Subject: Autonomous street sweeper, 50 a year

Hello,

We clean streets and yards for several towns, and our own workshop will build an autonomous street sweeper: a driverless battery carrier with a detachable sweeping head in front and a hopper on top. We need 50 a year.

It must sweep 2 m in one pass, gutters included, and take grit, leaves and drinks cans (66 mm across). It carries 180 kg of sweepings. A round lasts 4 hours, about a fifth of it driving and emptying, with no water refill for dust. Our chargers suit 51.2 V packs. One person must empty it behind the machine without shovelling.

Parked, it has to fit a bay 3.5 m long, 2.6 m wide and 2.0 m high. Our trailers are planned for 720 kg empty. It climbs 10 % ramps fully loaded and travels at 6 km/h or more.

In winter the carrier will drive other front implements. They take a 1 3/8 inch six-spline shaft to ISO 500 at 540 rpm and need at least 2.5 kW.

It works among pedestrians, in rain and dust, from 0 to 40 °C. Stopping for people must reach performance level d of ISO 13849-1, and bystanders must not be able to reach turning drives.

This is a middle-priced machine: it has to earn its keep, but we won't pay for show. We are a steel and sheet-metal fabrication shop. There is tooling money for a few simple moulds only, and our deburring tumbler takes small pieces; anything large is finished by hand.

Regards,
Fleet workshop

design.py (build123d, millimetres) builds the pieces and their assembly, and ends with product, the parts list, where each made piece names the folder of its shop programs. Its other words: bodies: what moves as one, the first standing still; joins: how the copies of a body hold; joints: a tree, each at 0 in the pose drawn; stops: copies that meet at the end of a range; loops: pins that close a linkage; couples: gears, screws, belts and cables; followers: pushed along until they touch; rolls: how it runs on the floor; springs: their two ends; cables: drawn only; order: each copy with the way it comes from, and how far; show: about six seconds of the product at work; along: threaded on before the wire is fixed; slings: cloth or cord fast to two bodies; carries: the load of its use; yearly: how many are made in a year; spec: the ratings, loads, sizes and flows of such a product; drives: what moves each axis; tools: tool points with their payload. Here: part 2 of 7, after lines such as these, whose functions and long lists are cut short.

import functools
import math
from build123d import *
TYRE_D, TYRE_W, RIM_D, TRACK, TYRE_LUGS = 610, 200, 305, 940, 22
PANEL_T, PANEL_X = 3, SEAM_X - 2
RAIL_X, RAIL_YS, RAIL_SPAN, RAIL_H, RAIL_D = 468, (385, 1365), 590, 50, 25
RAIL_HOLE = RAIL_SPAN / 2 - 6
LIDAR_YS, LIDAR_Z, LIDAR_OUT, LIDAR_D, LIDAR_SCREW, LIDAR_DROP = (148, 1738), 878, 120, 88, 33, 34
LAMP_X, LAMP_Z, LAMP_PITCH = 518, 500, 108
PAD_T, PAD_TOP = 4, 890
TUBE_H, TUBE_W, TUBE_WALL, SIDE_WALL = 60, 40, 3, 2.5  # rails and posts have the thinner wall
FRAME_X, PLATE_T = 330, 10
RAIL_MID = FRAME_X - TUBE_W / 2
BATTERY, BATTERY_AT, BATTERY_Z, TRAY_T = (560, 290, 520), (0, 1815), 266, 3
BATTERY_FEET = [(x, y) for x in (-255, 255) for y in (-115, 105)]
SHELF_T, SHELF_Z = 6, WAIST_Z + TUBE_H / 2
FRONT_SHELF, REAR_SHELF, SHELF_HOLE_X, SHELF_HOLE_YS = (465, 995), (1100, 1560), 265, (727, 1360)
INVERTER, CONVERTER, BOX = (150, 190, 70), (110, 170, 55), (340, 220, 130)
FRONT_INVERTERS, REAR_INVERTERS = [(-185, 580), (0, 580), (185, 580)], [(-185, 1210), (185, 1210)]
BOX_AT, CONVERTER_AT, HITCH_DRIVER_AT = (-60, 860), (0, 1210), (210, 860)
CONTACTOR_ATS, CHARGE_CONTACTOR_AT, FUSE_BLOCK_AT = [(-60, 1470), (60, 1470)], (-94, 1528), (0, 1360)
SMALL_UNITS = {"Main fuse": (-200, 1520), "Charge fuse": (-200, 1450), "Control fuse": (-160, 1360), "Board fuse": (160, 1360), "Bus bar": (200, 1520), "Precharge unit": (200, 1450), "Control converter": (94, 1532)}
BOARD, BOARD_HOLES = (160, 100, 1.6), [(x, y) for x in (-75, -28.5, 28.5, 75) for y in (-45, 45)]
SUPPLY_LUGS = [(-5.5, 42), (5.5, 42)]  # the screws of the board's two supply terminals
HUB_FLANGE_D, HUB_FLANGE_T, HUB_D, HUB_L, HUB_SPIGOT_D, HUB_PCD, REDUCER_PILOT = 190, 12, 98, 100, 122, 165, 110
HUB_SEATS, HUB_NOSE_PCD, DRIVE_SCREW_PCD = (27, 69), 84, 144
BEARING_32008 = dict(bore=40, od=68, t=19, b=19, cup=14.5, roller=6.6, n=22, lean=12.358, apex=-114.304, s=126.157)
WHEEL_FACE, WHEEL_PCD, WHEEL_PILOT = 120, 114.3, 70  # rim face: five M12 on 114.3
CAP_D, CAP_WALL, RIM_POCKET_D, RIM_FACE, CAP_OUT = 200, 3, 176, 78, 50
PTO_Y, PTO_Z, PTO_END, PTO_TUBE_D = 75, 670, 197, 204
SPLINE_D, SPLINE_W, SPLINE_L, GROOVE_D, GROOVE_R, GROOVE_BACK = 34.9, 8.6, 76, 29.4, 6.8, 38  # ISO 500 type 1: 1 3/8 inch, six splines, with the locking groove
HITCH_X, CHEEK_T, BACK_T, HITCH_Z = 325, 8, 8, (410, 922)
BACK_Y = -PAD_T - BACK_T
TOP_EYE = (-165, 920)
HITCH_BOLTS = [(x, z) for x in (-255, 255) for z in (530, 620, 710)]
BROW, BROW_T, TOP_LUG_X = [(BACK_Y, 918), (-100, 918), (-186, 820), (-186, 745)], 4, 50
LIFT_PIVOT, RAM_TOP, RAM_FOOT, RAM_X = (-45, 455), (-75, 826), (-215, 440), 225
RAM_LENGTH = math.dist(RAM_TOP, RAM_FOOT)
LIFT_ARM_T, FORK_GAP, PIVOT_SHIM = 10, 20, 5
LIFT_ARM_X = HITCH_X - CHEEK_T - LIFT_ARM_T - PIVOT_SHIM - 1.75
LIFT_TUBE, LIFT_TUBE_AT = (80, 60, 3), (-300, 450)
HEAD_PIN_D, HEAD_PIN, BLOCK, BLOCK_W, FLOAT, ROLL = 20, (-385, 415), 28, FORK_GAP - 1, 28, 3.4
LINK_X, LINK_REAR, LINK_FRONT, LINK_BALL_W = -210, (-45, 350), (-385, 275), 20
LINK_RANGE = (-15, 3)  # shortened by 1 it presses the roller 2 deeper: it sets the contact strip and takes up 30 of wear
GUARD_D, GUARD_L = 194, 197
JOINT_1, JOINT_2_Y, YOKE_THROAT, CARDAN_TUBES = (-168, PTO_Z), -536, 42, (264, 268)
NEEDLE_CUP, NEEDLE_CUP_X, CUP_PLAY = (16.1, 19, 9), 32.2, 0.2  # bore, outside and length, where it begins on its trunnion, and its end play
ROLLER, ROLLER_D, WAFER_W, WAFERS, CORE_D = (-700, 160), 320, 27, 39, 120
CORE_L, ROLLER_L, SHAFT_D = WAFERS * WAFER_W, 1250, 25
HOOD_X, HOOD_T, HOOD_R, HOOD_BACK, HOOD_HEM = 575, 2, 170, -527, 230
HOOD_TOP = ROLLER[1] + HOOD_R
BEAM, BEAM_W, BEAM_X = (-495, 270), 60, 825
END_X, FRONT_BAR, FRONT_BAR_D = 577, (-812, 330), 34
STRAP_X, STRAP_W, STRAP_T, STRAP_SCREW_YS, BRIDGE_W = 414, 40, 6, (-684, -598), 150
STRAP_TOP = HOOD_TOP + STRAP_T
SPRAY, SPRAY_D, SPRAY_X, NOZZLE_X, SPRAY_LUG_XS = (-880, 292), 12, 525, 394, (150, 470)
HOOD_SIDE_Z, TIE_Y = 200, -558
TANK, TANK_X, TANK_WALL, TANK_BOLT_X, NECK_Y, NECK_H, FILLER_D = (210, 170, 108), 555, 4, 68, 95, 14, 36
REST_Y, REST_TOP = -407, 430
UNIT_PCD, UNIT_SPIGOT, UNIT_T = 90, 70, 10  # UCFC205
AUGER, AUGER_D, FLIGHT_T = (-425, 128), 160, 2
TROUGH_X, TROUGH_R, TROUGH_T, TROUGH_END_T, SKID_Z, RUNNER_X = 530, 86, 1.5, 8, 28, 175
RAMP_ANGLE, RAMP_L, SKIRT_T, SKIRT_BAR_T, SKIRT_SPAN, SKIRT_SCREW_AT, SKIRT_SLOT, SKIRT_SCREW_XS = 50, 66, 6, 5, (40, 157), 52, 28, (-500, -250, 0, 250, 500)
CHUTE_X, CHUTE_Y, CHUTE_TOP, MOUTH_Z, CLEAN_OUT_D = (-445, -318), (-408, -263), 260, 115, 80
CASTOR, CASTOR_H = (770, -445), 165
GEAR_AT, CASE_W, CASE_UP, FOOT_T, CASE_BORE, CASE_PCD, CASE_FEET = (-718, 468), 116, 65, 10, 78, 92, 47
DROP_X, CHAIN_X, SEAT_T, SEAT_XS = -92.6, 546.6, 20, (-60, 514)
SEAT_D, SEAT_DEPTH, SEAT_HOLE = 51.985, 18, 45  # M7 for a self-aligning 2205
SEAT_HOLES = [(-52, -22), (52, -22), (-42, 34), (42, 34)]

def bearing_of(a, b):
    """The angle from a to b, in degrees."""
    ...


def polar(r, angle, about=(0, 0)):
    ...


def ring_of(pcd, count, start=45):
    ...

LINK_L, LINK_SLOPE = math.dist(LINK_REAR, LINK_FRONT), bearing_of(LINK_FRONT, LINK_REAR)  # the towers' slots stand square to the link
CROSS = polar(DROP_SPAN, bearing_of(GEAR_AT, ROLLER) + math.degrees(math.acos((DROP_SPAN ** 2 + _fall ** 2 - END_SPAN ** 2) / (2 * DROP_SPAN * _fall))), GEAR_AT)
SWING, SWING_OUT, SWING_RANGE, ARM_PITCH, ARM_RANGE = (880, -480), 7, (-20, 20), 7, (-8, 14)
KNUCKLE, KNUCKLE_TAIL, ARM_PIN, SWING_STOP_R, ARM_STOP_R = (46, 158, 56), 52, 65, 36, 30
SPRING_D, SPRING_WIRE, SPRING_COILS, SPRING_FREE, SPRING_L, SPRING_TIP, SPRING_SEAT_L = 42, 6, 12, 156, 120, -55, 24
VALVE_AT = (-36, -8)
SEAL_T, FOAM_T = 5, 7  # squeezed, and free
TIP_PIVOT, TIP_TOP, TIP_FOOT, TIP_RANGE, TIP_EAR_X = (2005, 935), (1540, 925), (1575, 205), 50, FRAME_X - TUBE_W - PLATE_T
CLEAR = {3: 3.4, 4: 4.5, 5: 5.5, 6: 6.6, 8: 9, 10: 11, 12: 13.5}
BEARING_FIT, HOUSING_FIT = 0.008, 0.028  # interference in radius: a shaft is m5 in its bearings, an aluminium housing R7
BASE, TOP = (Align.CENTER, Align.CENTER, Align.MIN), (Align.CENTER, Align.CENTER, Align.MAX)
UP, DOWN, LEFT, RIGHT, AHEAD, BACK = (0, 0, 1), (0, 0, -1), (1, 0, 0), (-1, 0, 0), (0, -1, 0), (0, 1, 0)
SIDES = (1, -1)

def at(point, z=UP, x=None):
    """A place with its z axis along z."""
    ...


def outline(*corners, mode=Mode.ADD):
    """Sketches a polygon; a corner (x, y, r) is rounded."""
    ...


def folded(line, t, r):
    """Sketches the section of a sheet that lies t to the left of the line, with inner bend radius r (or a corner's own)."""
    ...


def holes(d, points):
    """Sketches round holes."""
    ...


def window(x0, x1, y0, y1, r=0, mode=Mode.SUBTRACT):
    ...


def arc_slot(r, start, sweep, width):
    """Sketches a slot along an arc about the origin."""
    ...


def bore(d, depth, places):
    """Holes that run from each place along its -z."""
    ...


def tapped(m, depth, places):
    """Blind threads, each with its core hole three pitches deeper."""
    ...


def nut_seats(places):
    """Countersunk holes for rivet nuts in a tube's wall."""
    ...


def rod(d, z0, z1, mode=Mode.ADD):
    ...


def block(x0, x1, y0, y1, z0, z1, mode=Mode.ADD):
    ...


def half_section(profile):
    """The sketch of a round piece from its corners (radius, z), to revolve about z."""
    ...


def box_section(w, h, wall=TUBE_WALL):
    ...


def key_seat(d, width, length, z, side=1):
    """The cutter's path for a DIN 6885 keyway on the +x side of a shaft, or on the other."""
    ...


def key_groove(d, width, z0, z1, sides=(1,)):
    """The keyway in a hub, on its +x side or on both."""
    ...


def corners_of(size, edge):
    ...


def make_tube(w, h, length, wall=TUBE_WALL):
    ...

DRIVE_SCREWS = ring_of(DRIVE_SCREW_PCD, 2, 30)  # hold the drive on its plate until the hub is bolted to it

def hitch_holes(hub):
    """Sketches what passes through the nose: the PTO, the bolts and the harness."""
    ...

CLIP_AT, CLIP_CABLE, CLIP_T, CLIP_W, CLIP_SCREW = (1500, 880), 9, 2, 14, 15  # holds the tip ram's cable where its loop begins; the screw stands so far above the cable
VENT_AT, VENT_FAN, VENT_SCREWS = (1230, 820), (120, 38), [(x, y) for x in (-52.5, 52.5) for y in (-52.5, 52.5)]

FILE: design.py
def make_cable_clip():
    """A P-clip as closed on its cable, which runs along x; its foot lies on z = 0"""
    r = CLIP_CABLE / 2 + CLIP_T
    with BuildPart() as clip:
        with BuildSketch(Plane.YZ):
            window(0, CLIP_SCREW + CLIP_W / 2, 0, 2 * CLIP_T, mode=Mode.ADD)
            with Locations((0, r)):
                Circle(r)
            holes(CLIP_CABLE + 0.1, [(0, r)])
        extrude(amount=CLIP_W / 2, both=True)
        bore(CLEAR[5], 2 * CLIP_T, [(0, CLIP_SCREW, 2 * CLIP_T)])
    return clip.part


def make_hitch_pad():
    with BuildPart() as pad:
        with BuildSketch():
            window(-PANEL_X, PANEL_X, HITCH_Z[0], PAD_TOP, 14, Mode.ADD)
            holes(12, HITCH_BOLTS)
            window(-225, 225, 470, PAD_TOP - 40, 30)
        extrude(amount=PAD_T)
    return pad.part


RAIL_LEG_L, RAIL_BAR_L = RAIL_H * math.sqrt(2), RAIL_SPAN - 2 * RAIL_H


def make_rail_bar():
    with BuildPart() as bar:
        rod(RAIL_D, -RAIL_BAR_L / 2 - 10, RAIL_BAR_L / 2 + 10)
        rod(RAIL_D - 6, -RAIL_BAR_L / 2 - 10, RAIL_BAR_L / 2 + 10, Mode.SUBTRACT)
        for end in SIDES:
            split(bisect_by=Plane((0, 0, end * RAIL_BAR_L / 2), z_dir=(math.tan(math.radians(22.5)), 0, -end)))
    return bar.part


RAIL_SEAT_H = 12


def make_rail_leg():
    """Its foot is at z = 0; +x is its upper side. The screw goes in from above."""
    foot = (RAIL_SPAN / 2 - RAIL_HOLE) / math.sqrt(2)
    screw = at((-foot, 0, foot), (1, 0, 1), BACK)
    with BuildPart() as leg:
        rod(RAIL_D, -20, RAIL_LEG_L + 10)
        split(bisect_by=Plane((0, 0, 0), z_dir=(1, 0, 1)))
        split(bisect_by=Plane((0, 0, RAIL_LEG_L), z_dir=(math.tan(math.radians(22.5)), 0, -1)))
        bore(CLEAR[8], RAIL_SEAT_H, [screw * Pos(0, 0, RAIL_SEAT_H)])
        bore(14, 30, [screw * Pos(0, 0, RAIL_SEAT_H + 30)])
    return leg.part


BRACKET_T, BRACKET_H, RIB_GAP = 5, 56, 30


def make_lidar_bracket():
    """The origin is where the tray's top meets the shell."""
    r = LIDAR_D / 2 + 8
    with BuildPart() as bracket:
        with BuildSketch(Plane.XZ):
            folded([(LIDAR_OUT + r, 0), (0, 0), (0, -BRACKET_H)], BRACKET_T, 6)
        extrude(amount=r, both=True)
        fillet(bracket.edges().filter_by(Axis.Z).group_by(Axis.X)[-1], r - 0.5)
        fillet(bracket.edges().filter_by(Axis.X).group_by(Axis.Z)[0], 12)
        bore(CLEAR[6], BRACKET_T, [place for side in SIDES for place in (at((BRACKET_T, side * LIDAR_SCREW, -LIDAR_DROP), LEFT), (LIDAR_OUT, side * LIDAR_SCREW, 0))])
        bore(14, BRACKET_T, [at((BRACKET_T, 0, -LIDAR_DROP), LEFT), (LIDAR_OUT, 0, 0)])
    return bracket.part


def make_lidar_rib():
    """Two stand under each bracket, with the cable between them."""
    t, tip = BRACKET_T, LIDAR_OUT + 30
    with BuildPart() as rib:
        with BuildSketch():
            outline((t, 2 - BRACKET_H), (t + 8, 2 - BRACKET_H), (tip, -2 * t), (tip, -t), (t + 8, -t), (t, -t - 8))
        extrude(amount=t)
    return rib.part


def make_lidar():
    with BuildPart() as lidar:
        r = LIDAR_D / 2
        revolve(half_section([(0, 0), (r, 0), (r, 18), (r - 6, 18), (r - 6, 48), (r, 48), (r, 66, 8), (0, 66)]), Axis.Z)
        bore(6, 12, [at((0, side * LIDAR_SCREW, 0), DOWN) for side in SIDES])
    return lidar.part


def make_lamp_bezel():
    with BuildPart() as bezel:
        with BuildSketch():
            RectangleRounded(84, 188, 12)
        extrude(amount=10, taper=15)
        with BuildSketch(Plane.XY.offset(3)):
            RectangleRounded(62, 166, 7)
        extrude(amount=7, taper=-15, mode=Mode.SUBTRACT)
        bore(20.5, 3, [(0, end * LAMP_PITCH / 2, 3) for end in SIDES])
    return bezel.part


def make_lamp():
    with BuildPart() as lamp:
        revolve(half_section([(0, -20), (10, -20), (10, 0), (17, 0), (17, 3), (12, 7, 5), (0, 8)]), Axis.Z)
    return lamp.part


# ================================================================ hubs, wheels and drives
_seat, _inner, _outer = BEARING_32008["od"] / 2 - HOUSING_FIT, HUB_SEATS[0] - BEARING_32008["t"], HUB_SEATS[1] + BEARING_32008["t"]
CARRIER = [(REDUCER_PILOT / 2 + 0.03, -9), (HUB_SPIGOT_D / 2 - 1, -9), (HUB_SPIGOT_D / 2, -8), (HUB_SPIGOT_D / 2, 0), (HUB_FLANGE_D / 2, 0), (HUB_FLANGE_D / 2, HUB_FLANGE_T - 1), (HUB_FLANGE_D / 2 - 1, HUB_FLANGE_T),
           (HUB_D / 2 + 6, HUB_FLANGE_T), (HUB_D / 2, HUB_FLANGE_T + 6), (HUB_D / 2, HUB_L - 1), (HUB_D / 2 - 1, HUB_L), (_seat + 1, HUB_L), (_seat, HUB_L - 1), (_seat, HUB_SEATS[1]), (_seat - 3.5, HUB_SEATS[1]),
           (_seat - 3.5, HUB_SEATS[0]), (_seat, HUB_SEATS[0]), (_seat, -4), (_seat + 1, -5), (REDUCER_PILOT / 2 + 0.03, -5)]
AXLE_END, AXLE_KEY, AXLE_THREAD = -88, (38, 10, 80, -46), (-3, _inner + 1)  # two keys: 95 MPa on their flanks at 570 N m
_spindle = [(0, AXLE_END), (18, AXLE_END), (19, AXLE_END + 1), (19, AXLE_THREAD[0]), (20, AXLE_THREAD[0] + 1), (20, AXLE_THREAD[1]), (20 + BEARING_FIT, AXLE_THREAD[1] + 1), (20 + BEARING_FIT, _outer), (24, _outer), (25, _outer + 2)]
AXLE = _spindle + [(25, HUB_L + 3), (28, HUB_L + 6), (70, HUB_L + 6), (70, WHEEL_FACE - 1), (69, WHEEL_FACE), (WHEEL_PILOT / 2, WHEEL_FACE), (WHEEL_PILOT / 2, WHEEL_FACE + 7), (WHEEL_PILOT / 2 - 1, WHEEL_FACE + 8), (0, WHEEL_FACE + 8)]
PTO_SHAFT = _spindle + [(25, HUB_L + 4), (24, HUB_L + 5), (SPLINE_D / 2, HUB_L + 5), (SPLINE_D / 2, PTO_END - 1), (SPLINE_D / 2 - 1, PTO_END), (0, PTO_END)]
SPLINE_FLOOR, SPLINE_CUT = 12.3, 8


def make_hub_carrier():
    with BuildPart() as carrier:
        revolve(half_section(CARRIER), Axis.Z)
        bore(CLEAR[10], HUB_FLANGE_T, [(*p, HUB_FLANGE_T) for p in ring_of(HUB_PCD, 4)])
        bore(12, HUB_FLANGE_T, [(*p, HUB_FLANGE_T) for p in DRIVE_SCREWS])
        tapped(5, 11, [(*p, HUB_L) for p in ring_of(HUB_NOSE_PCD, 4)])
    return carrier.part


def make_axle():
    with BuildPart() as axle:
        revolve(half_section(AXLE), Axis.Z)
        bore(12, 14, [(*p, WHEEL_FACE) for p in ring_of(WHEEL_PCD, 5, 0)])
        for side in SIDES:
            extrude(key_seat(*AXLE_KEY, side), 10, mode=Mode.SUBTRACT)
    return axle.part


def make_pto_shaft():
    with BuildPart() as shaft:
        revolve(half_section(PTO_SHAFT), Axis.Z)
        with Locations((0, 0, PTO_END - GROOVE_BACK)):
            Torus(GROOVE_D / 2 + GROOVE_R, GROOVE_R, mode=Mode.SUBTRACT)
        for side in SIDES:
            extrude(key_seat(*AXLE_KEY, side), 10, mode=Mode.SUBTRACT)
        for k in range(6):  # both flanks of each spline
            way = (*polar(1, 60 * k), 0)
            with BuildSketch(Plane((*polar(SPLINE_FLOOR, 60 * k), PTO_END), x_dir=UP, z_dir=way)):
                with Locations(*[(0, side * (SPLINE_W + SPLINE_CUT) / 2) for side in SIDES]):
                    SlotOverall(2 * (SPLINE_L + SPLINE_CUT / 2), SPLINE_CUT)
            extrude(amount=10, mode=Mode.SUBTRACT)
    return shaft.part


def make_shaft_nut():
    with BuildPart() as nut:
        revolve(half_section([(20, 0), (29, 0), (29, 6), (25, 9), (20, 9)]), Axis.Z)
        with PolarLocations(29, 4):
            Box(5, 6, 20, mode=Mode.SUBTRACT)
    return nut.part


def make_reducer():
    """A planetary reducer's case, size 142; its flange is on z = 0 and the motor follows along -z."""
    with BuildPart() as case:
        with BuildSketch():
            RectangleRounded(142, 142, 12)
        extrude(amount=-18)
        rod(REDUCER_PILOT, 0, 4)
        rod(138, -130, -18)
        rod(60.1, -70, 4, Mode.SUBTRACT)
        rod(112.6, -110, -70, Mode.SUBTRACT)
        rod(25, -130, -110, Mode.SUBTRACT)
        bore(10, 18, ring_of(HUB_PCD, 4))
        bore(6, 12, DRIVE_SCREWS)
    return case.part


def make_reducer_output():
    with BuildPart() as output:
        rod(60, -70.3, 3)
        rod(112, -109.7, -70.3)
        rod(AXLE_KEY[0], -80, 3, Mode.SUBTRACT)
        key_groove(*AXLE_KEY[:2], -80, 3, SIDES)
        rod(25, -110, -85, Mode.SUBTRACT)
    return output.part


def make_motor(length):
    """The stator in its finned housing, the flange on z = 0."""
    with BuildPart() as motor:
        with BuildSketch():
            RectangleRounded(130, 130, 22)
            with PolarLocations(66, 4):
                with GridLocations(1, 16, 1, 5):
                    Rectangle(10, 7, mode=Mode.SUBTRACT)
        extrude(amount=-length)
        rod(73, 12 - length, -12, Mode.SUBTRACT)
        rod(24.1, -length, 0, Mode.SUBTRACT)
        block(-25, 25, 60, 84, 15 - length, 65 - length)  # terminal box
    return motor.part


def make_rotor(length, tail):
    with BuildPart() as rotor:
        rod(72, 12.3 - length, -12.3)
        rod(24, -length - tail, 44)
    return rotor.part


def make_brake():
    with BuildPart() as brake:
        rod(108, -44, 0)
        rod(24.4, -44, 0, Mode.SUBTRACT)
    return brake.part


def make_encoder():
    with BuildPart() as encoder:
        rod(58, -16, 0)
        rod(24.4, -14, 0, Mode.SUBTRACT)
    return encoder.part


WHEEL_MOTOR_L, PTO_MOTOR_L, REDUCER_L = 118, 190, 130
TYRE_MID = TRACK / 2 - FRAME_X - PLATE_T - WHEEL_FACE


def make_rim():
    """A two-part rim, its mounting face on z = 0; the cap snaps over four lugs on its collar."""
    r, half, pocket, lip = RIM_D / 2, 76, RIM_POCKET_D / 2, CAP_D / 2 - CAP_WALL - 0.3
    collar = [(lip - 0.9, RIM_FACE), (lip - 0.9, RIM_FACE + 4.1), (lip, RIM_FACE + 5.1), (lip, RIM_FACE + 7), (lip - 1.5, RIM_FACE + 10), (pocket, RIM_FACE + 10, 1)]
    with BuildPart() as rim:
        revolve(half_section([(WHEEL_PILOT / 2 + 0.1, 0), (pocket + 4, 0, 8), (pocket + 4, RIM_FACE - 4), (r - 4, RIM_FACE - 4), (r - 4, TYRE_MID - half - 4), (r + 7, TYRE_MID - half - 4), (r + 7, TYRE_MID - half), (r, TYRE_MID - half),
                              (r, TYRE_MID + half), (r + 7, TYRE_MID + half), (r + 7, TYRE_MID + half + 4, 2), (r - 4, TYRE_MID + half + 4, 3), (r - 8, RIM_FACE, 4), *collar, (pocket, 8, 4), (WHEEL_PILOT / 2 + 0.1, 8)]), Axis.Z)
        bore(CLEAR[12], 8, [(*p, 8) for p in ring_of(WHEEL_PCD, 5, 0)])
        with BuildSketch(Plane.XY.offset(RIM_FACE)):
            with PolarLocations(124, 8):
                RegularPolygon(9, 6)
        extrude(amount=7)
        with BuildSketch(Plane.XY.offset(RIM_FACE + 4)):
            Circle(lip + 1)
            Circle(lip - 0.9, mode=Mode.SUBTRACT)
            with PolarLocations(lip, 4):
                Rectangle(12, 30, mode=Mode.SUBTRACT)
        extrude(amount=7, mode=Mode.SUBTRACT)
    return rim.part


def make_tyre():
    r, bead, w = TYRE_D / 2, RIM_D / 2, TYRE_W / 2
    outer = [(bead, 76), (bead + 10, 76), (bead + 50, w + 2, 70), (r - 12, w - 2, 42), (r + 1.5, 0, 180)]
    inner = [(bead, 64), (bead + 14, 64), (bead + 54, w - 8, 60), (r - 28, w - 12, 34), (r - 22, 0)]
    with BuildPart() as tyre:
        revolve(half_section(outer + [(p[0], -p[1], *p[2:]) for p in outer[-2::-1]] + [(p[0], -p[1], *p[2:]) for p in inner[:-1]] + inner[::-1]), Axis.Z)
        groove = []
        for side in SIDES:  # staggered chevrons, which run over the shoulders
            for k in range(TYRE_LUGS):
                turn = Rot(0, 0, (k + (side > 0) / 2 + 0.25) * 360 / TYRE_LUGS)
                groove += [turn * Pos(r + 3, 0, side * 46) * Rot(side * 22, side * -7, 0) * Box(30, 24, 84, mode=Mode.PRIVATE), turn * Pos(r - 12, -15, side * 98) * Rot(0, side * -42, 0) * Box(30, 26, 62, mode=Mode.PRIVATE)]
        add(groove, mode=Mode.SUBTRACT)
    return tyre.part


_r, _draft = CAP_D / 2, math.tan(math.radians(2))
_bore = _r - CAP_WALL
CAP_OUTSIDE = [(0, CAP_OUT), (_r - 14, CAP_OUT, 2), (_r - 12, CAP_OUT - 2, 2), (_r - (CAP_OUT - 2) * _draft, CAP_OUT - 2, 6), (_r, 0)]
CAP_INSIDE = [(_bore, 0), (_bore - 1.1, 3, 1), (_bore - 1.1, 4, 1), (_bore - 5 * _draft, 5, 1.5), (_bore - (CAP_OUT - 5) * _draft, CAP_OUT - 2 - CAP_WALL, 3), (_r - 13.5, CAP_OUT - 2 - CAP_WALL, 2), (_r - 15.5, CAP_OUT - CAP_WALL, 2), (0, CAP_OUT - CAP_WALL)]


def make_hub_cap():
    """The bead inside its rim is stripped off the core."""
    with BuildPart() as cap:
        revolve(half_section(CAP_OUTSIDE + CAP_INSIDE), Axis.Z)
    return cap.part


# ================================================================ electrics
BATTERY_POLES = [(side * 150, 40 - BATTERY[1] / 2) for side in (-1, 1)]


def make_battery():
    w, l, h = BATTERY
    with BuildPart() as pack:
        with BuildSketch():
            RectangleRounded(w, l, 12)
        extrude(amount=h)
        bore(10, 20, [at((*p, 0), DOWN) for p in BATTERY_FEET])
        with Locations(*[(*p, h) for p in BATTERY_POLES]):
            Cylinder(14, 16, align=BASE)
    return pack.part


def make_vent_fan():
    size, deep = VENT_FAN
    with BuildPart() as fan:
        with BuildSketch():
            RectangleRounded(size, size, 6)
            holes(size - 6, [(0, 0)])
            holes(5, VENT_SCREWS)
            Circle(24)
        extrude(amount=deep)
        with Locations((0, 0, deep / 2)):
            with PolarLocations(40, 7):
                Box(36, 2, 26, rotation=(40, 0, 0))
    return fan.part


VENT_FILTER_T = 12


def make_vent_filter():
    """On the fan's inner side, under the service lid: the bay stands under a slight pressure of clean air."""
    with BuildPart() as frame:
        with BuildSketch():
            RectangleRounded(VENT_FAN[0], VENT_FAN[0], 6)
            holes(CLEAR[5], VENT_SCREWS)
            with GridLocations(1, 12, 1, 8):
                SlotOverall(92, 9, mode=Mode.SUBTRACT)
        extrude(amount=VENT_FILTER_T)
    return frame.part


def make_module(size, fins=0):
    """A potted power unit on a base plate with four holes."""
    w, l, h = size
    with BuildPart() as unit:
        with BuildSketch():
            RectangleRounded(w, l, 6)
            holes(CLEAR[6], corners_of(size, 9))
        extrude(amount=6)
        with BuildSketch(Plane.XY.offset(6)):
            RectangleRounded(w, l - 40, 8)
        extrude(amount=h - 6)
        if fins:
            with Locations((0, 0, h)):
                with GridLocations(w / (fins + 1), 1, fins, 1):
                    Box(6, l - 80, 24, mode=Mode.SUBTRACT)
    return unit.part


SMALL_FEET, BLOCK_FEET = [(-42, 0), (42, 0)], [(-84, 0), (84, 0)]
BLOCK_FEED, BLOCK_WAYS = (0, 13), [(19 * (k - 3.5), -13) for k in range(8)]


def small_foot():
    with BuildSketch() as foot:
        SlotOverall(104, 44)
        holes(CLEAR[6], SMALL_FEET)
    return foot.sketch


def make_contactor():
    with BuildPart() as contactor:
        extrude(small_foot(), 6)
        rod(62, 0, 68)
        with Locations((0, -15, 68), (0, 15, 68)):
            Cylinder(6, 12, align=BASE)
    return contactor.part


def make_stud_block(studs):
    """A fuse in its holder, a bus bar or a small potted unit."""
    with BuildPart() as holder:
        extrude(small_foot(), 6)
        block(-32, 32, -18, 18, 6, 34)
        with Locations((0, 0, 34)):
            with GridLocations(48 / (studs - 1), 1, studs, 1):
                Cylinder(5, 12, align=BASE)
    return holder.part


def make_fuse_block():
    with BuildPart() as holder:
        with BuildSketch():
            RectangleRounded(188, 56, 8)
            holes(CLEAR[6], BLOCK_FEET)
        extrude(amount=6)
        block(-74, 74, -24, 24, 6, 34)
        with Locations(*[(*p, 34) for p in (BLOCK_FEED, *BLOCK_WAYS)]):
            Cylinder(5, 12, align=BASE)
    return holder.part


def shelf(span, screws, notch=0):
    with BuildPart() as plate:
        with BuildSketch():
            window(-FRAME_X + 2, FRAME_X - 2, *span, 8, Mode.ADD)
            holes(7.5, [(side * RAIL_MID, y) for side in SIDES for y in (span[0] + 25, span[1] - 25)])
            holes(6, screws)
            holes(35, [(side * SHELF_HOLE_X, y) for side in SIDES for y in SHELF_HOLE_YS if span[0] < y < span[1]])
            if notch:
                window(-notch, notch, TIP_TOP[0] - 16, span[1] + 20, 12)
        extrude(amount=SHELF_T)
    return plate.part


def feet_at(places, feet):
    return [(x + u, y + v) for x, y in places for u, v in feet]


BOX_FEET = corners_of((BOX[0] + 44, BOX[1]), 11)


def make_front_shelf():
    return shelf(FRONT_SHELF, feet_at(FRONT_INVERTERS, corners_of(INVERTER, 9)) + feet_at([HITCH_DRIVER_AT], corners_of(CONVERTER, 9)) + feet_at([BOX_AT], BOX_FEET))


def make_rear_shelf():
    return shelf(REAR_SHELF, feet_at(REAR_INVERTERS, corners_of(INVERTER, 9)) + feet_at([CONVERTER_AT], corners_of(CONVERTER, 9)) + feet_at([*CONTACTOR_ATS, CHARGE_CONTACTOR_AT, *SMALL_UNITS.values()], SMALL_FEET) + feet_at([FUSE_BLOCK_AT], BLOCK_FEET), 38)


BOARD_AT, COMPUTER_AT, SAFETY_AT = (-70, -42), (90, 0), (-70, 62)
COMPUTER, SAFETY = (120, 170, 50), (150, 70, 45)
# Entries 0 to 9 lie in the front wall and 10 to 19 in the rear one; 20 to 39 are the rows above them. Each takes one cable, in a gland of its size.
GLANDS = {5: (2, 3, 5, 9, 10, 11, 13, 16, 17, 19, 21, 28, 30, 31, 33, 34), 6: (1, 4, 6, 8, 12, 15, 18, 32), 8: (14,), 9: (0, 7, 20)}
SPARE_PORTS, BREATHER_PORT, GLAND_L = (25, 36), 38, 20
PORTS = sorted((*sum(GLANDS.values(), ()), *SPARE_PORTS, BREATHER_PORT))


def port_place(port):
    """On the wall's outer face."""
    end, row = 1 if port // 10 % 2 else -1, port // 20
    return at((30 * (port % 10) - 135 + 15 * row, end * BOX[1] / 2, 72 + 30 * row), (0, end, 0))


def make_gland(cable_d):
    """As tightened on its cable; without one it is a blanking plug."""
    with BuildPart() as gland:
        with BuildSketch():
            RegularPolygon(10, 6, major_radius=False)
        extrude(amount=5)
        rod(16, -8, 0)
        if cable_d:
            revolve(half_section([(0, 5), (9.5, 5), (9.5, GLAND_L, 4), (0, GLAND_L)]), Axis.Z)
            rod(cable_d + 0.1, -8, GLAND_L, Mode.SUBTRACT)
    return gland.part


def make_control_box():
    """A die-cast enclosure with bosses for the units inside and cable entries in both long walls."""
    w, l, h = BOX
    with BuildPart() as box:
        with BuildSketch():
            RectangleRounded(w, l, 8)
        extrude(amount=h)
        with BuildSketch():
            RectangleRounded(w + 44, l, 8)
            holes(CLEAR[6], BOX_FEET)
        extrude(amount=6)
        with BuildSketch(Plane.XY.offset(4)):
            Rectangle(w - 8, l - 8)
            holes(24, corners_of(BOX, 8))
        extrude(amount=h, mode=Mode.SUBTRACT)
        bore(5, 14, [(*p, h) for p in corners_of(BOX, 9)])
        for m, bosses in ((3, feet_at([BOARD_AT], BOARD_HOLES)), (6, feet_at([COMPUTER_AT], corners_of(COMPUTER, 9)) + feet_at([SAFETY_AT], corners_of(SAFETY, 9)))):
            with Locations(*[(*p, 4) for p in bosses]):
                Cylinder(m + 0.5, 10, align=BASE)
            bore(m, 10, [(*p, 14) for p in bosses])
        bore(16, 4, [port_place(port) for port in PORTS])
    return box.part


def make_control_box_lid():
    with BuildPart() as lid:
        with BuildSketch():
            RectangleRounded(*BOX[:2], 8)
            holes(CLEAR[5], corners_of(BOX, 9))
        extrude(amount=4)
    return lid.part


def make_output_board():
    with BuildPart() as board:
        with BuildSketch():
            Rectangle(*BOARD[:2])
            holes(3.2, BOARD_HOLES + SUPPLY_LUGS)
        extrude(amount=BOARD[2])
    return board.part


def make_antenna():
    with BuildPart() as antenna:
        revolve(half_section([(0, -14), (10, -14), (10, 0), (38, 0), (36, 24, 10), (0, 26)]), Axis.Z)
    return antenna.part


HEAD_SOCKET_ENDS, DECK_SOCKET_ENDS = (-72, 20), (-30, 70)


def make_head_socket():
    """Its flange lies behind the bulkhead; socket and plug are drawn as one"""
    plug, back = HEAD_SOCKET_ENDS
    with BuildPart() as socket:
        revolve(half_section([(0, plug), (17, plug, 2), (19, plug + 20), (19, -22), (20, -22), (20, 0), (25, 0), (25, 4), (18, 4), (18, back), (0, back)]), Axis.Z)
    return socket.part


def make_deck_socket():
    """It stands on the right shell, under the hopper's side; socket and plug are drawn as one"""
    back, plug = DECK_SOCKET_ENDS
    with BuildPart() as socket:
        revolve(half_section([(0, back), (18, back), (18, -14), (20, -14), (20, 0), (25, 0), (25, 4), (17.5, 4), (17.5, plug - 20), (16, plug, 2), (0, plug)]), Axis.Z)
    return socket.part


def make_hatch_switch():
    with BuildPart() as switch:
        revolve(half_section([(0, -50), (10, -50), (10, -14), (11, -14), (11, 0), (14, 0), (14, 2), (5, 2), (5, SEAL_T, 1), (0, SEAL_T)]), Axis.Z)
    return switch.part


def make_stop_button():
    with BuildPart() as button:
        revolve(half_section([(0, -50), (10, -50), (10, -14), (11, -14), (11, 0), (15, 0), (15, 8), (10, 8), (10, 18), (20, 18), (20, 30, 6), (0, 33)]), Axis.Z)
    return button.part


def make_stop_receiver():
    with BuildPart() as receiver:
        revolve(half_section([(0, -50), (10, -50), (10, -14), (11, -14), (11, 0), (28, 0), (28, 46, 6), (0, 46)]), Axis.Z)
    return receiver.part


def make_isolator():
    with BuildPart() as switch:
        rod(40, -55, 0)
        rod(68, 0, 14)
        block(-32, 32, -7, 7, 14, 36)
    return switch.part


def make_charging_socket():
    with BuildPart() as socket:
        rod(40, -45, 0)
        rod(62, 0, 6)
        rod(52, 6, 26)
    return socket.part


# ================================================================ hitch
# Plates that stand fore and aft are sketched in the robot's (y, z).
INNER_X = HITCH_X - CHEEK_T


def make_hitch_back():
    with BuildPart() as plate:
        with BuildSketch():
            window(-INNER_X, INNER_X, HITCH_Z[0], BROW[0][1], mode=Mode.ADD)
            hitch_holes(HUB_FLANGE_D + 6)
            window(-185, 185, 790, 890, 30)
        extrude(amount=BACK_T)
    return plate.part


def make_cheek():
    low, high = HITCH_Z
    with BuildPart() as cheek:
        with BuildSketch():
            outline((-PAD_T, low), (-PAD_T, high), (-103, high, 12), (-191, 822, 12), (-191, 742, 12), (-135, 612, 60), (-86, low, 20))
            holes(20, [LIFT_PIVOT])
            holes(16, [RAM_TOP])
        extrude(amount=CHEEK_T)
    return cheek.part


def make_brow():
    with BuildPart() as brow:
        with BuildSketch(Plane.YZ):
            folded(BROW, BROW_T, 8)
        extrude(amount=INNER_X, both=True)
        bore(GUARD_D + 12, BROW_T, [at((0, BROW[-1][0], PTO_Z), AHEAD)])
    return brow.part


def make_top_lug():
    """A bushed eye for towing and lashing."""
    fall = bearing_of(BROW[1], BROW[2])
    with BuildPart() as lug:
        with BuildSketch():
            outline(polar(8, fall, BROW[1]), (-135, 950, 25), (-192, 950, 25), (-200, 890, 30), polar(-8, fall, BROW[2]))
            holes(23, [TOP_EYE])
        extrude(amount=PLATE_T)
    return lug.part


def ear(pin, d, r):
    with BuildPart() as lug:
        with BuildSketch():
            outline((BACK_Y, pin[1] - r - 10), (BACK_Y, pin[1] + r + 10), (pin[0] - r, pin[1] + r - 3, r - 6), (pin[0] - r, pin[1] - r + 3, r - 6))
            holes(d, [pin])
        extrude(amount=PLATE_T)
    return lug.part


def make_ram_ear():
    return ear(RAM_TOP, 16, 22)


def make_pivot_ear():
    return ear(LIFT_PIVOT, 20, 28)


def make_link_ear():
    """Reaches up the hitch's back to a mounting bolt"""
    y, z = LINK_REAR
    with BuildPart() as lug:
        with BuildSketch():
            outline((BACK_Y, z - 22, 12), (BACK_Y, 560), (BACK_Y - 10, 560, 6), (y - 22, 440, 40), (y - 22, z - 22, 20))
            holes(16, [LINK_REAR])
        extrude(amount=PLATE_T)
    return lug.part


def make_lift_arm():
    y, z = LIFT_PIVOT
    with BuildPart() as arm:
        with BuildSketch():
            outline((y + 27, z - 22, 24), (y + 27, z + 20, 24), (-120, 515, 30), (-350, 490, 12), (-350, 405, 15), (-278, 316, 25))
            holes(23, [LIFT_PIVOT])
        extrude(amount=LIFT_ARM_T)
    return arm.part


def make_lift_tube():
    return make_tube(*LIFT_TUBE[:2], 2 * LIFT_ARM_X, LIFT_TUBE[2])

def make_coupler():
    """Slid on the lift tube; a pair holds the ram's eye behind, and the head's tower with its block in front."""
    (y, z), (w, h, _) = LIFT_TUBE_AT, LIFT_TUBE
    nose, chin = HEAD_PIN[0] - 28, HEAD_PIN[1] - 70
    with BuildPart() as plate:
        with BuildSketch():
            outline((RAM_FOOT[0] + 14, z - h / 2 - 16, 20), (RAM_FOOT[0] + 32, RAM_FOOT[1] + 30, 20), (y + w / 2 + 6, z + h / 2 + 14, 15), (nose, z + h / 2 + 14, 24), (nose, chin, 24),
                    (HEAD_PIN[0] + 32, chin, 24), (y - 20, z - h / 2 - 22, 15))
            window(y - w / 2 - 0.3, y + w / 2 + 0.3, z - h / 2, z + h / 2 + 0.6, 5)
            holes(16, [RAM_FOOT])
            holes(HEAD_PIN_D, [HEAD_PIN])
        extrude(amount=PLATE_T)
    return plate.part


def make_tower_block():
    with BuildPart() as slider:
        with BuildSketch():
            RectangleRounded(BLOCK, BLOCK, 4)
            holes(HEAD_PIN_D, [(0, 0)])
        extrude(amount=BLOCK_W)
    return slider.part


LINK_EYE, LINK_BALL_D, LINK_BARREL = (42, 14), 28, (50, 250)


def link_eye(shank):
    """A ball end about the origin; its pin runs along x and its shank along +z."""
    with Locations(at((0, 0, 0), LEFT)):
        Cylinder(LINK_EYE[0] / 2, LINK_EYE[1])
    rod(LINK_EYE[1] - 0.2, 15, 40)
    rod(20, 37, shank)
    Sphere(LINK_BALL_D / 2 + 0.05, mode=Mode.SUBTRACT)


def make_pitch_link():
    """A turnbuckle's barrel with its rear ball end and lock nut; its threads are drawn as a plain slide"""
    start, end = LINK_BARREL
    with BuildPart() as link:
        link_eye(start)
        rod(28, start, end)
        for z in (start - 10, end - 24):
            with BuildSketch(Plane.XY.offset(z)):
                RegularPolygon(15, 6, major_radius=False)
            extrude(amount=24)
        rod(20.1, end - 60 + LINK_RANGE[0], end, Mode.SUBTRACT)
    return link.part


def make_pitch_link_end():
    with BuildPart() as end:
        link_eye(LINK_L - LINK_BARREL[1] + 60)
    return end.part


def make_link_ball():
    with BuildPart() as ball:
        Sphere(LINK_BALL_D / 2)
        Box(LINK_BALL_D, LINK_BALL_D, LINK_BALL_W, mode=Mode.INTERSECT)
        rod(16, -LINK_BALL_W, LINK_BALL_W, Mode.SUBTRACT)
    return ball.part


def ram_case(tube_d, length, rod_d):
    """The actuator's case hangs from its eye at the origin; the pin runs along x, the motor lies toward +x."""
    with BuildPart() as case:
        with BuildSketch(Plane.YZ):
            outline((-17, -36), (17, -36), (17, 17, 16), (-17, 17, 16))
            holes(16.1, [(0, 0)])
        extrude(amount=FORK_GAP / 2 - 0.5, both=True)
        with BuildSketch(Plane.XY.offset(-36)):
            with Locations((34, 0)):
                SlotCenterToCenter(68, 72)
        extrude(amount=-44)
        rod(tube_d, -length, -80)
        with Locations((70, 0, -80)):
            Cylinder(31, 125, align=TOP)
        rod(rod_d + 0.1, -length, -50, Mode.SUBTRACT)
    return case.part


def make_ram():
    return ram_case(66, 248, 45)


def make_tip_ram():
    return ram_case(56, 490, 30)


def ram_rod(d, eye, length):
    with BuildPart() as ram:
        with BuildSketch(Plane.YZ):
            outline((-14, -17, 13), (14, -17, 13), (17, eye), (-17, eye))
            holes(16.1, [(0, 0)])
        extrude(amount=FORK_GAP / 2 - 0.5, both=True)
        rod(d, eye, length)
    return ram.part


def make_ram_rod():
    return ram_rod(45, 80, RAM_LENGTH - 145)


def make_tip_ram_rod():
    return ram_rod(30, 45, math.dist(TIP_TOP, TIP_FOOT) - 55)


GUARD, GUARD_T, GUARD_BEND = [(30, 0), (GUARD_D / 2 - 26, 0), (GUARD_D / 2 - 7, 26), (GUARD_D / 2 + 1, GUARD_L)], 1.5, 12


YOKE_BOLT_X, KEY_HOLE = GROOVE_D / 2 + 6.1, 24  # the yoke's clamp bolt lies in the stub's groove, and is reached through the guard's underside


def make_pto_guard():
    with BuildPart() as guard:
        with BuildSketch(Plane.XZ):
            folded(GUARD, GUARD_T, GUARD_BEND)
        revolve(axis=Axis.Z)
        bore(CLEAR[5], GUARD_T, [(*p, GUARD_T) for p in ring_of(HUB_NOSE_PCD, 4)])
        bore(KEY_HOLE, 40, [at((YOKE_BOLT_X, -GUARD_D / 2 - 10, PTO_END - GROOVE_BACK - HUB_L), AHEAD)])
    return guard.part


YOKE_BASE, YOKE_HUB = YOKE_THROAT + 4, YOKE_THROAT + 30
YOKE_BOLT_Z = -YOKE_BASE - GROOVE_BACK


def fork(hub):
    """A universal joint's yoke about the cross at the origin: its ears lie on x, its hub toward -z. It bends to 50 degrees."""
    with BuildSketch(Plane.YZ) as ears:
        outline((-12, -YOKE_BASE), (12, -YOKE_BASE), (12, 12, 11), (-12, 12, 11))
        holes(16.1, [(0, 0)])
    extrude(ears.sketch, 43, both=True)
    block(-32, 32, -20, 20, -YOKE_THROAT, 20, Mode.SUBTRACT)
    rod(hub, -YOKE_BASE, -YOKE_THROAT)


def make_pto_yoke():
    """With its slip clutch, which is drawn as one with it"""
    end = -YOKE_BASE - SPLINE_L + 10
    with BuildPart() as yoke:
        fork(54)
        rod(54, end, -YOKE_THROAT)
        rod(86, -YOKE_HUB, -YOKE_BASE - 6)
        block(0, 32, -26, 26, YOKE_BOLT_Z - 12, YOKE_BOLT_Z + 12)
        with BuildSketch(Plane.XY.offset(end)):
            Circle(14.6)
            with PolarLocations(0, 3):
                Rectangle(SPLINE_D + 0.4, SPLINE_W + 0.1)
        extrude(amount=SPLINE_L - 9, mode=Mode.SUBTRACT)
        bore(12, 60, [at((YOKE_BOLT_X, -30, YOKE_BOLT_Z), AHEAD)])
    return yoke.part


def make_gearbox_yoke():
    """Its two needle cups are drawn apart from it; the other yokes are drawn as one with theirs"""
    with BuildPart() as yoke:
        fork(50)
        with Locations(at((0, 0, 0), LEFT)):
            Cylinder(NEEDLE_CUP[1] / 2 + 0.02, 2 * (NEEDLE_CUP_X + NEEDLE_CUP[2] + CUP_PLAY), mode=Mode.SUBTRACT)
        rod(50, -YOKE_HUB, -YOKE_THROAT)
        rod(SHAFT_D, -YOKE_HUB, -YOKE_THROAT, Mode.SUBTRACT)
        key_groove(SHAFT_D, 8, -YOKE_HUB, -YOKE_THROAT)
        bore(8, 12, [at((26, 0, 13 - YOKE_HUB), LEFT)])
    return yoke.part


def make_cross():
    with BuildPart() as cross:
        Box(26, 26, 18)
        for turn in ((90, 0, 0), (0, 90, 0)):
            Cylinder(10, 63.6, rotation=turn)
            Cylinder(8, 86, rotation=turn)
    return cross.part


def make_outer_tube():
    length = CARDAN_TUBES[0]
    with BuildPart() as tube:
        fork(54)
        rod(54, -length, -YOKE_THROAT)
        rod(60, -96, -82)
        with BuildSketch(Plane.XY.offset(-length)):
            Circle(23.1)
            Rectangle(49, 10.2)
        extrude(amount=length - YOKE_BASE, mode=Mode.SUBTRACT)
    return tube.part


def make_inner_tube():
    length = CARDAN_TUBES[1]
    with BuildPart() as tube:
        fork(46)
        with BuildSketch(Plane.XY.offset(-length)):
            Circle(23)
            Rectangle(47.6, 10)
        extrude(amount=length - YOKE_THROAT - 2)
        rod(38, -length, -60, Mode.SUBTRACT)
    return tube.part


def make_cardan_boot():
    """The ribbed bell over the lower joint; the outer tube runs into its neck."""
    ribs = [p for k in range(5) for p in ((43 + 4 * k, -84 + 11 * k), (48 + 4 * k, -80 + 11 * k), (48 + 4 * k, -77 + 11 * k))]
    with BuildPart() as boot:
        revolve(half_section([(31.5, -98), (39, -98), *ribs, (61, -26), (61, -2), (58, -2), (58, -26), (53, -42), (31.5, -86)]), Axis.Z)
        rod(102, -YOKE_BASE - 5, -YOKE_BASE - 1)
        with BuildSketch(Plane.XY.offset(-YOKE_BASE - 6)):
            Circle(23)
            Rectangle(47.6, 10)
        extrude(amount=8, mode=Mode.SUBTRACT)
    return boot.part


def make_cardan_bell():
    """Over the upper joint, inside the guard; it grips the outer tube."""
    with BuildPart() as bell:
        revolve(half_section([(27, -82), (31, -82), (38, -76), (50, -50), (55, -25), (55, -2), (52.5, -2), (52.5, -25), (47.6, -49), (36, -73), (27, -73)]), Axis.Z)
    return bell.part


# ================================================================ head frame
BEAM_FRONT, BEAM_REAR, BEAM_TOP = BEAM[0] - BEAM_W / 2, BEAM[0] + BEAM_W / 2, BEAM[1] + BEAM_W / 2
SPRING_SEAT_X = SWING[0] + SPRING_TIP - SPRING_L - SPRING_SEAT_L / 2


def make_beam():
    with BuildPart() as beam:
        extrude(box_section(BEAM_W, BEAM_W), BEAM_X, both=True)
        nut_seats([at((0, BEAM_W / 2, side * TANK_X + e), BACK) for side in SIDES for e in (-TANK_BOLT_X, TANK_BOLT_X)])
        bore(CLEAR[10], TUBE_WALL, [at((0, -BEAM_W / 2, side * SPRING_SEAT_X), AHEAD) for side in SIDES])
    return beam.part


def make_tower():
    """Half as thick as its fork is wide, which lets the head roll; the pitch link takes hold of the right one."""
    y, z = HEAD_PIN
    with BuildPart() as tower:
        with BuildSketch():
            outline((BEAM_REAR, BEAM_TOP - BEAM_W + 8), (-362, BEAM_TOP - BEAM_W + 8, 22), (y + 44, z - 60, 40), (y + 16, z + 72, 20), (y - 52, z + 66, 20), (-455, 335, 30), (BEAM[0], BEAM_TOP + 8), (BEAM[0], BEAM_TOP), (BEAM_REAR, BEAM_TOP))
            with Locations(HEAD_PIN):
                RectangleRounded(BLOCK + 0.6, BLOCK + 2 * FLOAT, 3, rotation=LINK_SLOPE, mode=Mode.SUBTRACT)
            holes(16, [LINK_FRONT])
        extrude(amount=PLATE_T)
    return tower.part


def make_end_plate():
    """A V whose point carries the roller's bearing; the shaft comes in through the slot from below."""
    (y, z), top = ROLLER, STRAP_TOP
    with BuildPart() as plate:
        with BuildSketch():
            outline((FRONT_BAR[0] - 36, FRONT_BAR[1] + 22, 18), (y - 56, z + 10), (y + 50, z - 20), (y + 128, z + 82, 20), (BEAM_FRONT, BEAM_TOP - BEAM_W + 6), (BEAM_FRONT, top, 10), (-770, top, 30), (FRONT_BAR[0] + 12, FRONT_BAR[1] + 22, 18))
            with Locations(ROLLER):
                Circle(60)
            outline((-786, top - 14, 5), (y + 6, z + 30, 22), (-606, top - 14, 5), mode=Mode.SUBTRACT)
            with Locations((y, z - 50)):
                SlotCenterToCenter(100, SHAFT_D + 3, rotation=90, mode=Mode.SUBTRACT)
            holes(UNIT_SPIGOT + 0.5, [ROLLER])
            holes(10, feet_at([ROLLER], ring_of(UNIT_PCD, 4)))
            holes(12, PAN_SCREWS[1:])
        extrude(amount=PLATE_T)
    return plate.part


def make_front_bar():
    with BuildPart() as bar:
        rod(FRONT_BAR_D, -END_X, END_X)
        rod(FRONT_BAR_D - 6, -END_X, END_X, Mode.SUBTRACT)
    return bar.part


def strap_section():
    with BuildSketch(Plane.YZ) as section:
        folded([(HOOD_BACK + 16, BEAM_TOP), (HOOD_BACK + 16, STRAP_TOP), (FRONT_BAR[0] + FRONT_BAR_D / 2, STRAP_TOP)], STRAP_T, STRAP_T)
    return section.sketch


def make_strap():
    with BuildPart() as strap:
        extrude(strap_section(), STRAP_W / 2, both=True)
        bore(6, STRAP_T, [(0, y, STRAP_TOP) for y in STRAP_SCREW_YS])
    return strap.part


CASE_SCREWS = [(x * CASE_FEET, GEAR_AT[0] + y * CASE_FEET) for x in SIDES for y in SIDES]


def make_bridge():
    with BuildPart() as bridge:
        extrude(strap_section(), BRIDGE_W / 2, both=True)
        bore(CLEAR[8], STRAP_T, [(*p, STRAP_TOP) for p in CASE_SCREWS])
    return bridge.part


def make_shaft_cover():
    return make_tube(TUBE_W, TUBE_H, SEAT_XS[1] - SEAT_XS[0], SIDE_WALL)


TIE_XS, SHORT_TIE_XS, TIE_W = (8 - STRAP_X, 12 - BRIDGE_W / 2), (STRAP_X - 12, END_X + PLATE_T - 3), 40
TIE_WALL = 2


def make_tie():
    return make_tube(TIE_W, TIE_W, TIE_XS[1] - TIE_XS[0], TIE_WALL)


def make_short_tie():
    """From the left strap to the end plate, under the chain's pull"""
    return make_tube(TIE_W, TIE_W, SHORT_TIE_XS[1] - SHORT_TIE_XS[0], TIE_WALL)


def bearing_seat(corners, screws, less=()):
    """Holds a bearing of the cross shaft against a shoulder; both seats are bored in line in the welded frame"""
    with BuildPart() as plate:
        with BuildSketch():
            outline(*corners)
            for d, centre in ((SEAT_HOLE, (0, 0)), *less):
                holes(d, [centre])
            holes(5, screws)
        extrude(amount=SEAT_T)
        rod(SEAT_D, SEAT_T - SEAT_DEPTH, SEAT_T, Mode.SUBTRACT)
    return plate.part


def make_bearing_plate():
    low = STRAP_TOP - CROSS[1]
    return bearing_seat([(-61, low, 5), (61, low, 5), (61, -5, 10), (50, 43, 10), (-50, 43, 10), (-61, -5, 10)], SEAT_HOLES[:2])


def make_bearing_arm():
    """Spans from the front bar to the short tie, right beside the second chain: 90 MPa when the PTO's clutch slips."""
    low, bar, rear = STRAP_TOP - CROSS[1], (FRONT_BAR[0] - CROSS[0], FRONT_BAR[1] - CROSS[1]), TIE_Y - TIE_W / 2 - CROSS[0]
    return bearing_seat([(bar[0], low), (rear, low), (rear, 0), (50, 43, 10), (-50, 43, 10), (-66, low + 18, 12), (bar[0], low + 18, 5)], SEAT_HOLES[1:3], [(FRONT_BAR_D, bar)])


def make_fork_plate():
    """The origin is on the swing axis; a stop screw's head runs in the slot."""
    y, (start, end) = BEAM[0] - SWING[1], SWING_RANGE
    with BuildPart() as plate:
        with BuildSketch():
            outline((-135, y - 24, 8), (-62, y - 24, 20), (-30, -27, 20), (28, -27, 26), (28, 57, 26), (-42, 57, 26), (-68, y + 24, 20), (-135, y + 24, 8))
            holes(20, [(0, 0)])
            arc_slot(SWING_STOP_R, 90 + SWING_OUT + start + 0.3, end - start - 0.6, 18.4)
            holes(8, [VALVE_AT])
        extrude(amount=PLATE_T)
    return plate.part


def make_spray_lug():
    y, z = FRONT_BAR
    with BuildPart() as lug:
        with BuildSketch():
            outline((y, z + 12), (SPRAY[0] - 9, SPRAY[1] + 22, 6), (SPRAY[0] - 9, SPRAY[1]), (SPRAY[0] + 16, SPRAY[1]), (y, z - 13))
            holes(FRONT_BAR_D, [FRONT_BAR])
            holes(SPRAY_D, [SPRAY])
        extrude(amount=STRAP_T)
    return lug.part


SPRAY_LEG, SPRAY_BEND, SPRAY_TILT = 50, 24, 55
SPRAY_END = polar(SPRAY_LEG, SPRAY_TILT)


def make_spray_bar():
    """Its legs point back and up, and take the hoses."""
    with BuildPart() as bar:
        with BuildLine():
            path = FilletPolyline((-SPRAY_X, *SPRAY_END), (-SPRAY_X, 0, 0), (SPRAY_X, 0, 0), (SPRAY_X, *SPRAY_END), radius=SPRAY_BEND)
        with BuildSketch(Plane((-SPRAY_X, *SPRAY_END), z_dir=(0, *SPRAY_END))):
            Circle(SPRAY_D / 2)
            Circle(SPRAY_D / 2 - 1.5, mode=Mode.SUBTRACT)
        sweep(path=path)
        bore(3, 3, [at((side * NOZZLE_X, 0, -SPRAY_D / 2), DOWN) for side in SIDES])
    return bar.part


FITTING_L = 22


def make_bar_fitting():
    """The bar's end is on z = 0."""
    with BuildPart() as fitting:
        revolve(half_section([(SPRAY_D / 2, -18), (9, -18), (9, 2), (7, 5), (7, FITTING_L), (4, FITTING_L), (4, 0), (SPRAY_D / 2, 0)]), Axis.Z)
    return fitting.part


def make_spray_nozzle():
    """Clips on the spray bar, whose axis is x."""
    with BuildPart() as nozzle:
        with BuildSketch(Plane.YZ):
            outline((-11, -34, 2), (11, -34, 2), (11, 9, 6), (-11, 9, 6))
            holes(SPRAY_D, [(0, 0)])
            window(-5.7, 5.7, 0, 12)
        extrude(amount=11, both=True)
        revolve(half_section([(0, -58), (7, -58), (13, -50), (13, -34), (0, -34)]), Axis.Z)
        block(-18, 18, -3, 3, -48, -36)
        rod(3, -58, 0, Mode.SUBTRACT)
    return nozzle.part


CASTOR_SLEEVE, CASTOR_PIN_Z, CASTOR_POST_L = (205, 305), 282, 155


def make_shaft_rest():
    """The cardan shaft lies in its notch while the head is off the carrier."""
    with BuildPart() as rest:
        with BuildSketch(Plane.YZ):
            folded([(BEAM_REAR, BEAM[1]), (REST_Y, BEAM[1]), (REST_Y, REST_TOP)], STRAP_T, STRAP_T)
        extrude(amount=22, both=True)
        bore(56, STRAP_T, [at((0, REST_Y, REST_TOP + 22), BACK)])
    return rest.part


def make_castor_sleeve():
    with BuildPart() as sleeve:
        extrude(box_section(40, 40), CASTOR_SLEEVE[1] - CASTOR_SLEEVE[0])
        bore(8.2, 40, [at((20, 0, CASTOR_PIN_Z - CASTOR_SLEEVE[0] - 12 * k), LEFT) for k in range(4)])
    return sleeve.part


def make_castor_post():
    """Its holes, 16 apart against the sleeve's 12, set the head's height in steps of 4."""
    with BuildPart() as post:
        rod(33, 0, CASTOR_POST_L)
        bore(8.2, 34, [at((17, 0, CASTOR_PIN_Z - CASTOR_H + 16 * k), LEFT) for k in range(-3, 2)])
        tapped(12, 24, [at((0, 0, 0), DOWN)])
    return post.part


CASTOR_TRAIL, CASTOR_WHEEL_D = 38, 125


def make_castor_head():
    with BuildPart() as head:
        rod(12, 0, 20)
        rod(60, -10, 0)
        rod(16, -22, -10)
        rod(40, -26, -22)
    return head.part


def make_castor_fork():
    axle = CASTOR_WHEEL_D / 2 - CASTOR_H
    with BuildPart() as yoke:
        with BuildSketch(Plane.YZ):
            outline((-30, -10.2), (40, -10.2), (CASTOR_TRAIL + 18, axle - 14, 12), (CASTOR_TRAIL - 14, axle - 14, 12), (-30, -32))
        extrude(amount=26, both=True)
        block(-22, 22, -40, 80, -130, -21.8, Mode.SUBTRACT)
        rod(16.1, -22, -10, Mode.SUBTRACT)
        with Locations(at((0, CASTOR_TRAIL, axle), LEFT)):
            Cylinder(6, 58)
    return yoke.part


def make_castor_wheel():
    r = CASTOR_WHEEL_D / 2
    with BuildPart() as wheel:
        revolve(half_section([(6.05, -21.7), (16, -21.7), (16, -8), (46, -8), (46, -20), (r, -20, 10), (r, 20, 10), (46, 20), (46, 8), (16, 8), (16, 21.7), (6.05, 21.7)]), Axis.Z)
    return wheel.part


# ================================================================ hood and roller
HOOD_CENTRE = (ROLLER[0] - 8, ROLLER[1])
HOOD_KNEE = (HOOD_CENTRE[0] - HOOD_R * math.tan(math.radians(30)), HOOD_TOP)
HOOD_LIP = polar(HOOD_R * math.tan(math.radians(30)) + 36, 240, HOOD_KNEE)
CHAIN_SLOT = (CHAIN_X - 11, HOOD_X - 4, ROLLER[0] - 5, CROSS[0] + 50)
PAN_X, PAN_R = (CORE_L / 2 + 8, END_X), 76
PAN_BOSSES, LID_BOSSES = [(-44, 151), (100, 76)], [(-55, -55), (55, -55)]
PAN_SCREWS = feet_at([ROLLER], PAN_BOSSES)


TROUGH_BACK, TROUGH_TOP = AUGER[0] + TROUGH_R + TROUGH_T, HOOD_HEM - HOOD_T - 0.5


def make_hood():
    """Its rear flange roofs the trough."""
    with BuildPart() as hood:
        with BuildSketch(Plane.YZ):
            folded([(TROUGH_BACK, HOOD_HEM), (HOOD_BACK, HOOD_HEM), (HOOD_BACK, HOOD_TOP), (*HOOD_KNEE, HOOD_R - HOOD_T), HOOD_LIP], HOOD_T, 3)
        extrude(amount=HOOD_X, both=True)
        with BuildSketch(Plane.XY.offset(HOOD_TOP)):
            window(*CHAIN_SLOT, 4, Mode.ADD)
        extrude(amount=-HOOD_T, mode=Mode.SUBTRACT)
        for side in SIDES:
            block(side * (TROUGH_X - 1), side * HOOD_X, HOOD_BACK - HOOD_T, TROUGH_BACK, 0, HOOD_HEM + 6, Mode.SUBTRACT)
        block(CHUTE_X[0] - 1, CHUTE_X[1] + 1, CHUTE_Y[0] - 1, TROUGH_BACK, 0, HOOD_HEM, Mode.SUBTRACT)
        bore(7.5, HOOD_T, [(side * STRAP_X, y, HOOD_TOP) for side in SIDES for y in STRAP_SCREW_YS])
        bore(18, HOOD_T, [(*p, HOOD_TOP) for p in CASE_SCREWS if p[1] > HOOD_CENTRE[0]])
    return hood.part


def make_hood_end():
    (y, z), r, back = ROLLER, HOOD_R - HOOD_T, HOOD_BACK - HOOD_T
    with BuildPart() as wall:
        with BuildSketch():
            with BuildLine():
                ThreePointArc(*[polar(r, angle, HOOD_CENTRE) for angle in (122, 105, 90)])
                Polyline(polar(r, 90, HOOD_CENTRE), (back - 3, z + r), (back, z + r - 3), (back, HOOD_SIDE_Z), (y - 80, HOOD_SIDE_Z), polar(r, 122, HOOD_CENTRE))
            make_face()
            holes(CLEAR[5], PAN_SCREWS)
        extrude(amount=HOOD_T)
    return wall.part


def make_lip_strip():
    with BuildPart() as strip:
        with BuildSketch():
            Rectangle(2 * HOOD_X, 22)
            window(-18, 18, -20, 24, 6, Mode.ADD)
        extrude(amount=4)
    return strip.part


def ramp_strip(start, end, hole, thick, slot=0):
    """Sketched along the robot's x, and down the ramp from the trough's lip."""
    with BuildPart() as strip:
        with BuildSketch():
            window(-TROUGH_X, TROUGH_X, start, end, mode=Mode.ADD)
            with Locations(*[(x, SKIRT_SCREW_AT + slot / 2) for x in SKIRT_SCREW_XS]):
                SlotCenterToCenter(slot, hole, rotation=90, mode=Mode.SUBTRACT) if slot else Circle(hole / 2, mode=Mode.SUBTRACT)
        extrude(amount=thick)
    return strip.part


def make_ramp():
    return ramp_strip(0, RAMP_L, CLEAR[6], TROUGH_T)


def make_skirt():
    """Carries the ramp on down to the road, and folds back over whatever is under 70 high; it is slid up in its slots as the roller wears"""
    return ramp_strip(*SKIRT_SPAN, CLEAR[6], SKIRT_T, SKIRT_SLOT)


def make_skirt_bar():
    return ramp_strip(SKIRT_SCREW_AT - 11, SKIRT_SCREW_AT + 11, 6, SKIRT_BAR_T)


TROUGH_LIP, TROUGH_BEND = 6, TROUGH_R - 2


def make_trough():
    """The origin is on the auger's axis; the rear half is cut away at the chute."""
    top, r = TROUGH_TOP - AUGER[1], TROUGH_R + TROUGH_T
    with BuildPart() as trough:
        with BuildSketch(Plane.YZ):
            folded([(-r, TROUGH_LIP), (-r, -r), (r, -r), (r, top)], TROUGH_T, TROUGH_BEND)
        extrude(amount=TROUGH_X, both=True)
        block(*CHUTE_X, 0, 2 * r, -2 * r, top, Mode.SUBTRACT)
    return trough.part


TROUGH_BOLTS, AUGER_PLATE_SCREWS, AUGER_OPENING = [(y, 217) for y in (-505, -480, -350)], [(y, z) for y in (-62, 62) for z in (-26, 26)], 104
SKID = [(-580, 80, 8), (-490, SKID_Z, 60), (-390, SKID_Z, 40)]  # rises at 30 degrees to the front


def trough_end(opening, m, screws, slot=0):
    """Its lower edge is a skid, which lifts the head over what the castors haven't reached."""
    (y, z), back, top = AUGER, TROUGH_BACK + 4, HOOD_HEM + 2
    with BuildPart() as plate:
        with BuildSketch():
            outline(*SKID, (back, 70, 40), (back, top, 6), (-520, top, 6), (-520, 140, 20))
            holes(opening, [AUGER])
            if slot:
                window(y - slot / 2, y + slot / 2, z, top + 1)
            holes(m, feet_at([AUGER], screws))
            holes(10, TROUGH_BOLTS)
        extrude(amount=TROUGH_END_T)
    return plate.part


def make_trough_left_end():
    """The auger's tube drops in through its slot, which the bearing's flange and the lug then close."""
    return trough_end(UNIT_SPIGOT + 0.5, 10, ring_of(UNIT_PCD, 4), SHAFT_D + 2)


def make_trough_right_end():
    return trough_end(AUGER_OPENING, 6, AUGER_PLATE_SCREWS)


def make_runner():
    """Two stand under the trough, between the skids"""
    (y, z), r = AUGER, TROUGH_R + TROUGH_T
    with BuildPart() as runner:
        with BuildSketch():
            outline((-524, 96, 3), (-524, 48, 20), *SKID[1:], (-362, 62), (y, z - 30), (y - r + 10, 96))
            with Locations(AUGER):
                RectangleRounded(2 * r, 2 * r, TROUGH_BEND + TROUGH_T, mode=Mode.SUBTRACT)
        extrude(amount=STRAP_T)
    return runner.part


def make_trough_lug():
    """Its holes leave the trough 1.5 each way."""
    with BuildPart() as lug:
        with BuildSketch():
            outline((-521, 198, 6), (-333, 198, 6), (-333, 236, 6), (BEAM_REAR + 6, 236), (BEAM_REAR - 6, BEAM_TOP - BEAM_W), (-521, BEAM_TOP - BEAM_W))
            holes(13, TROUGH_BOLTS)
        extrude(amount=PLATE_T)
    return lug.part
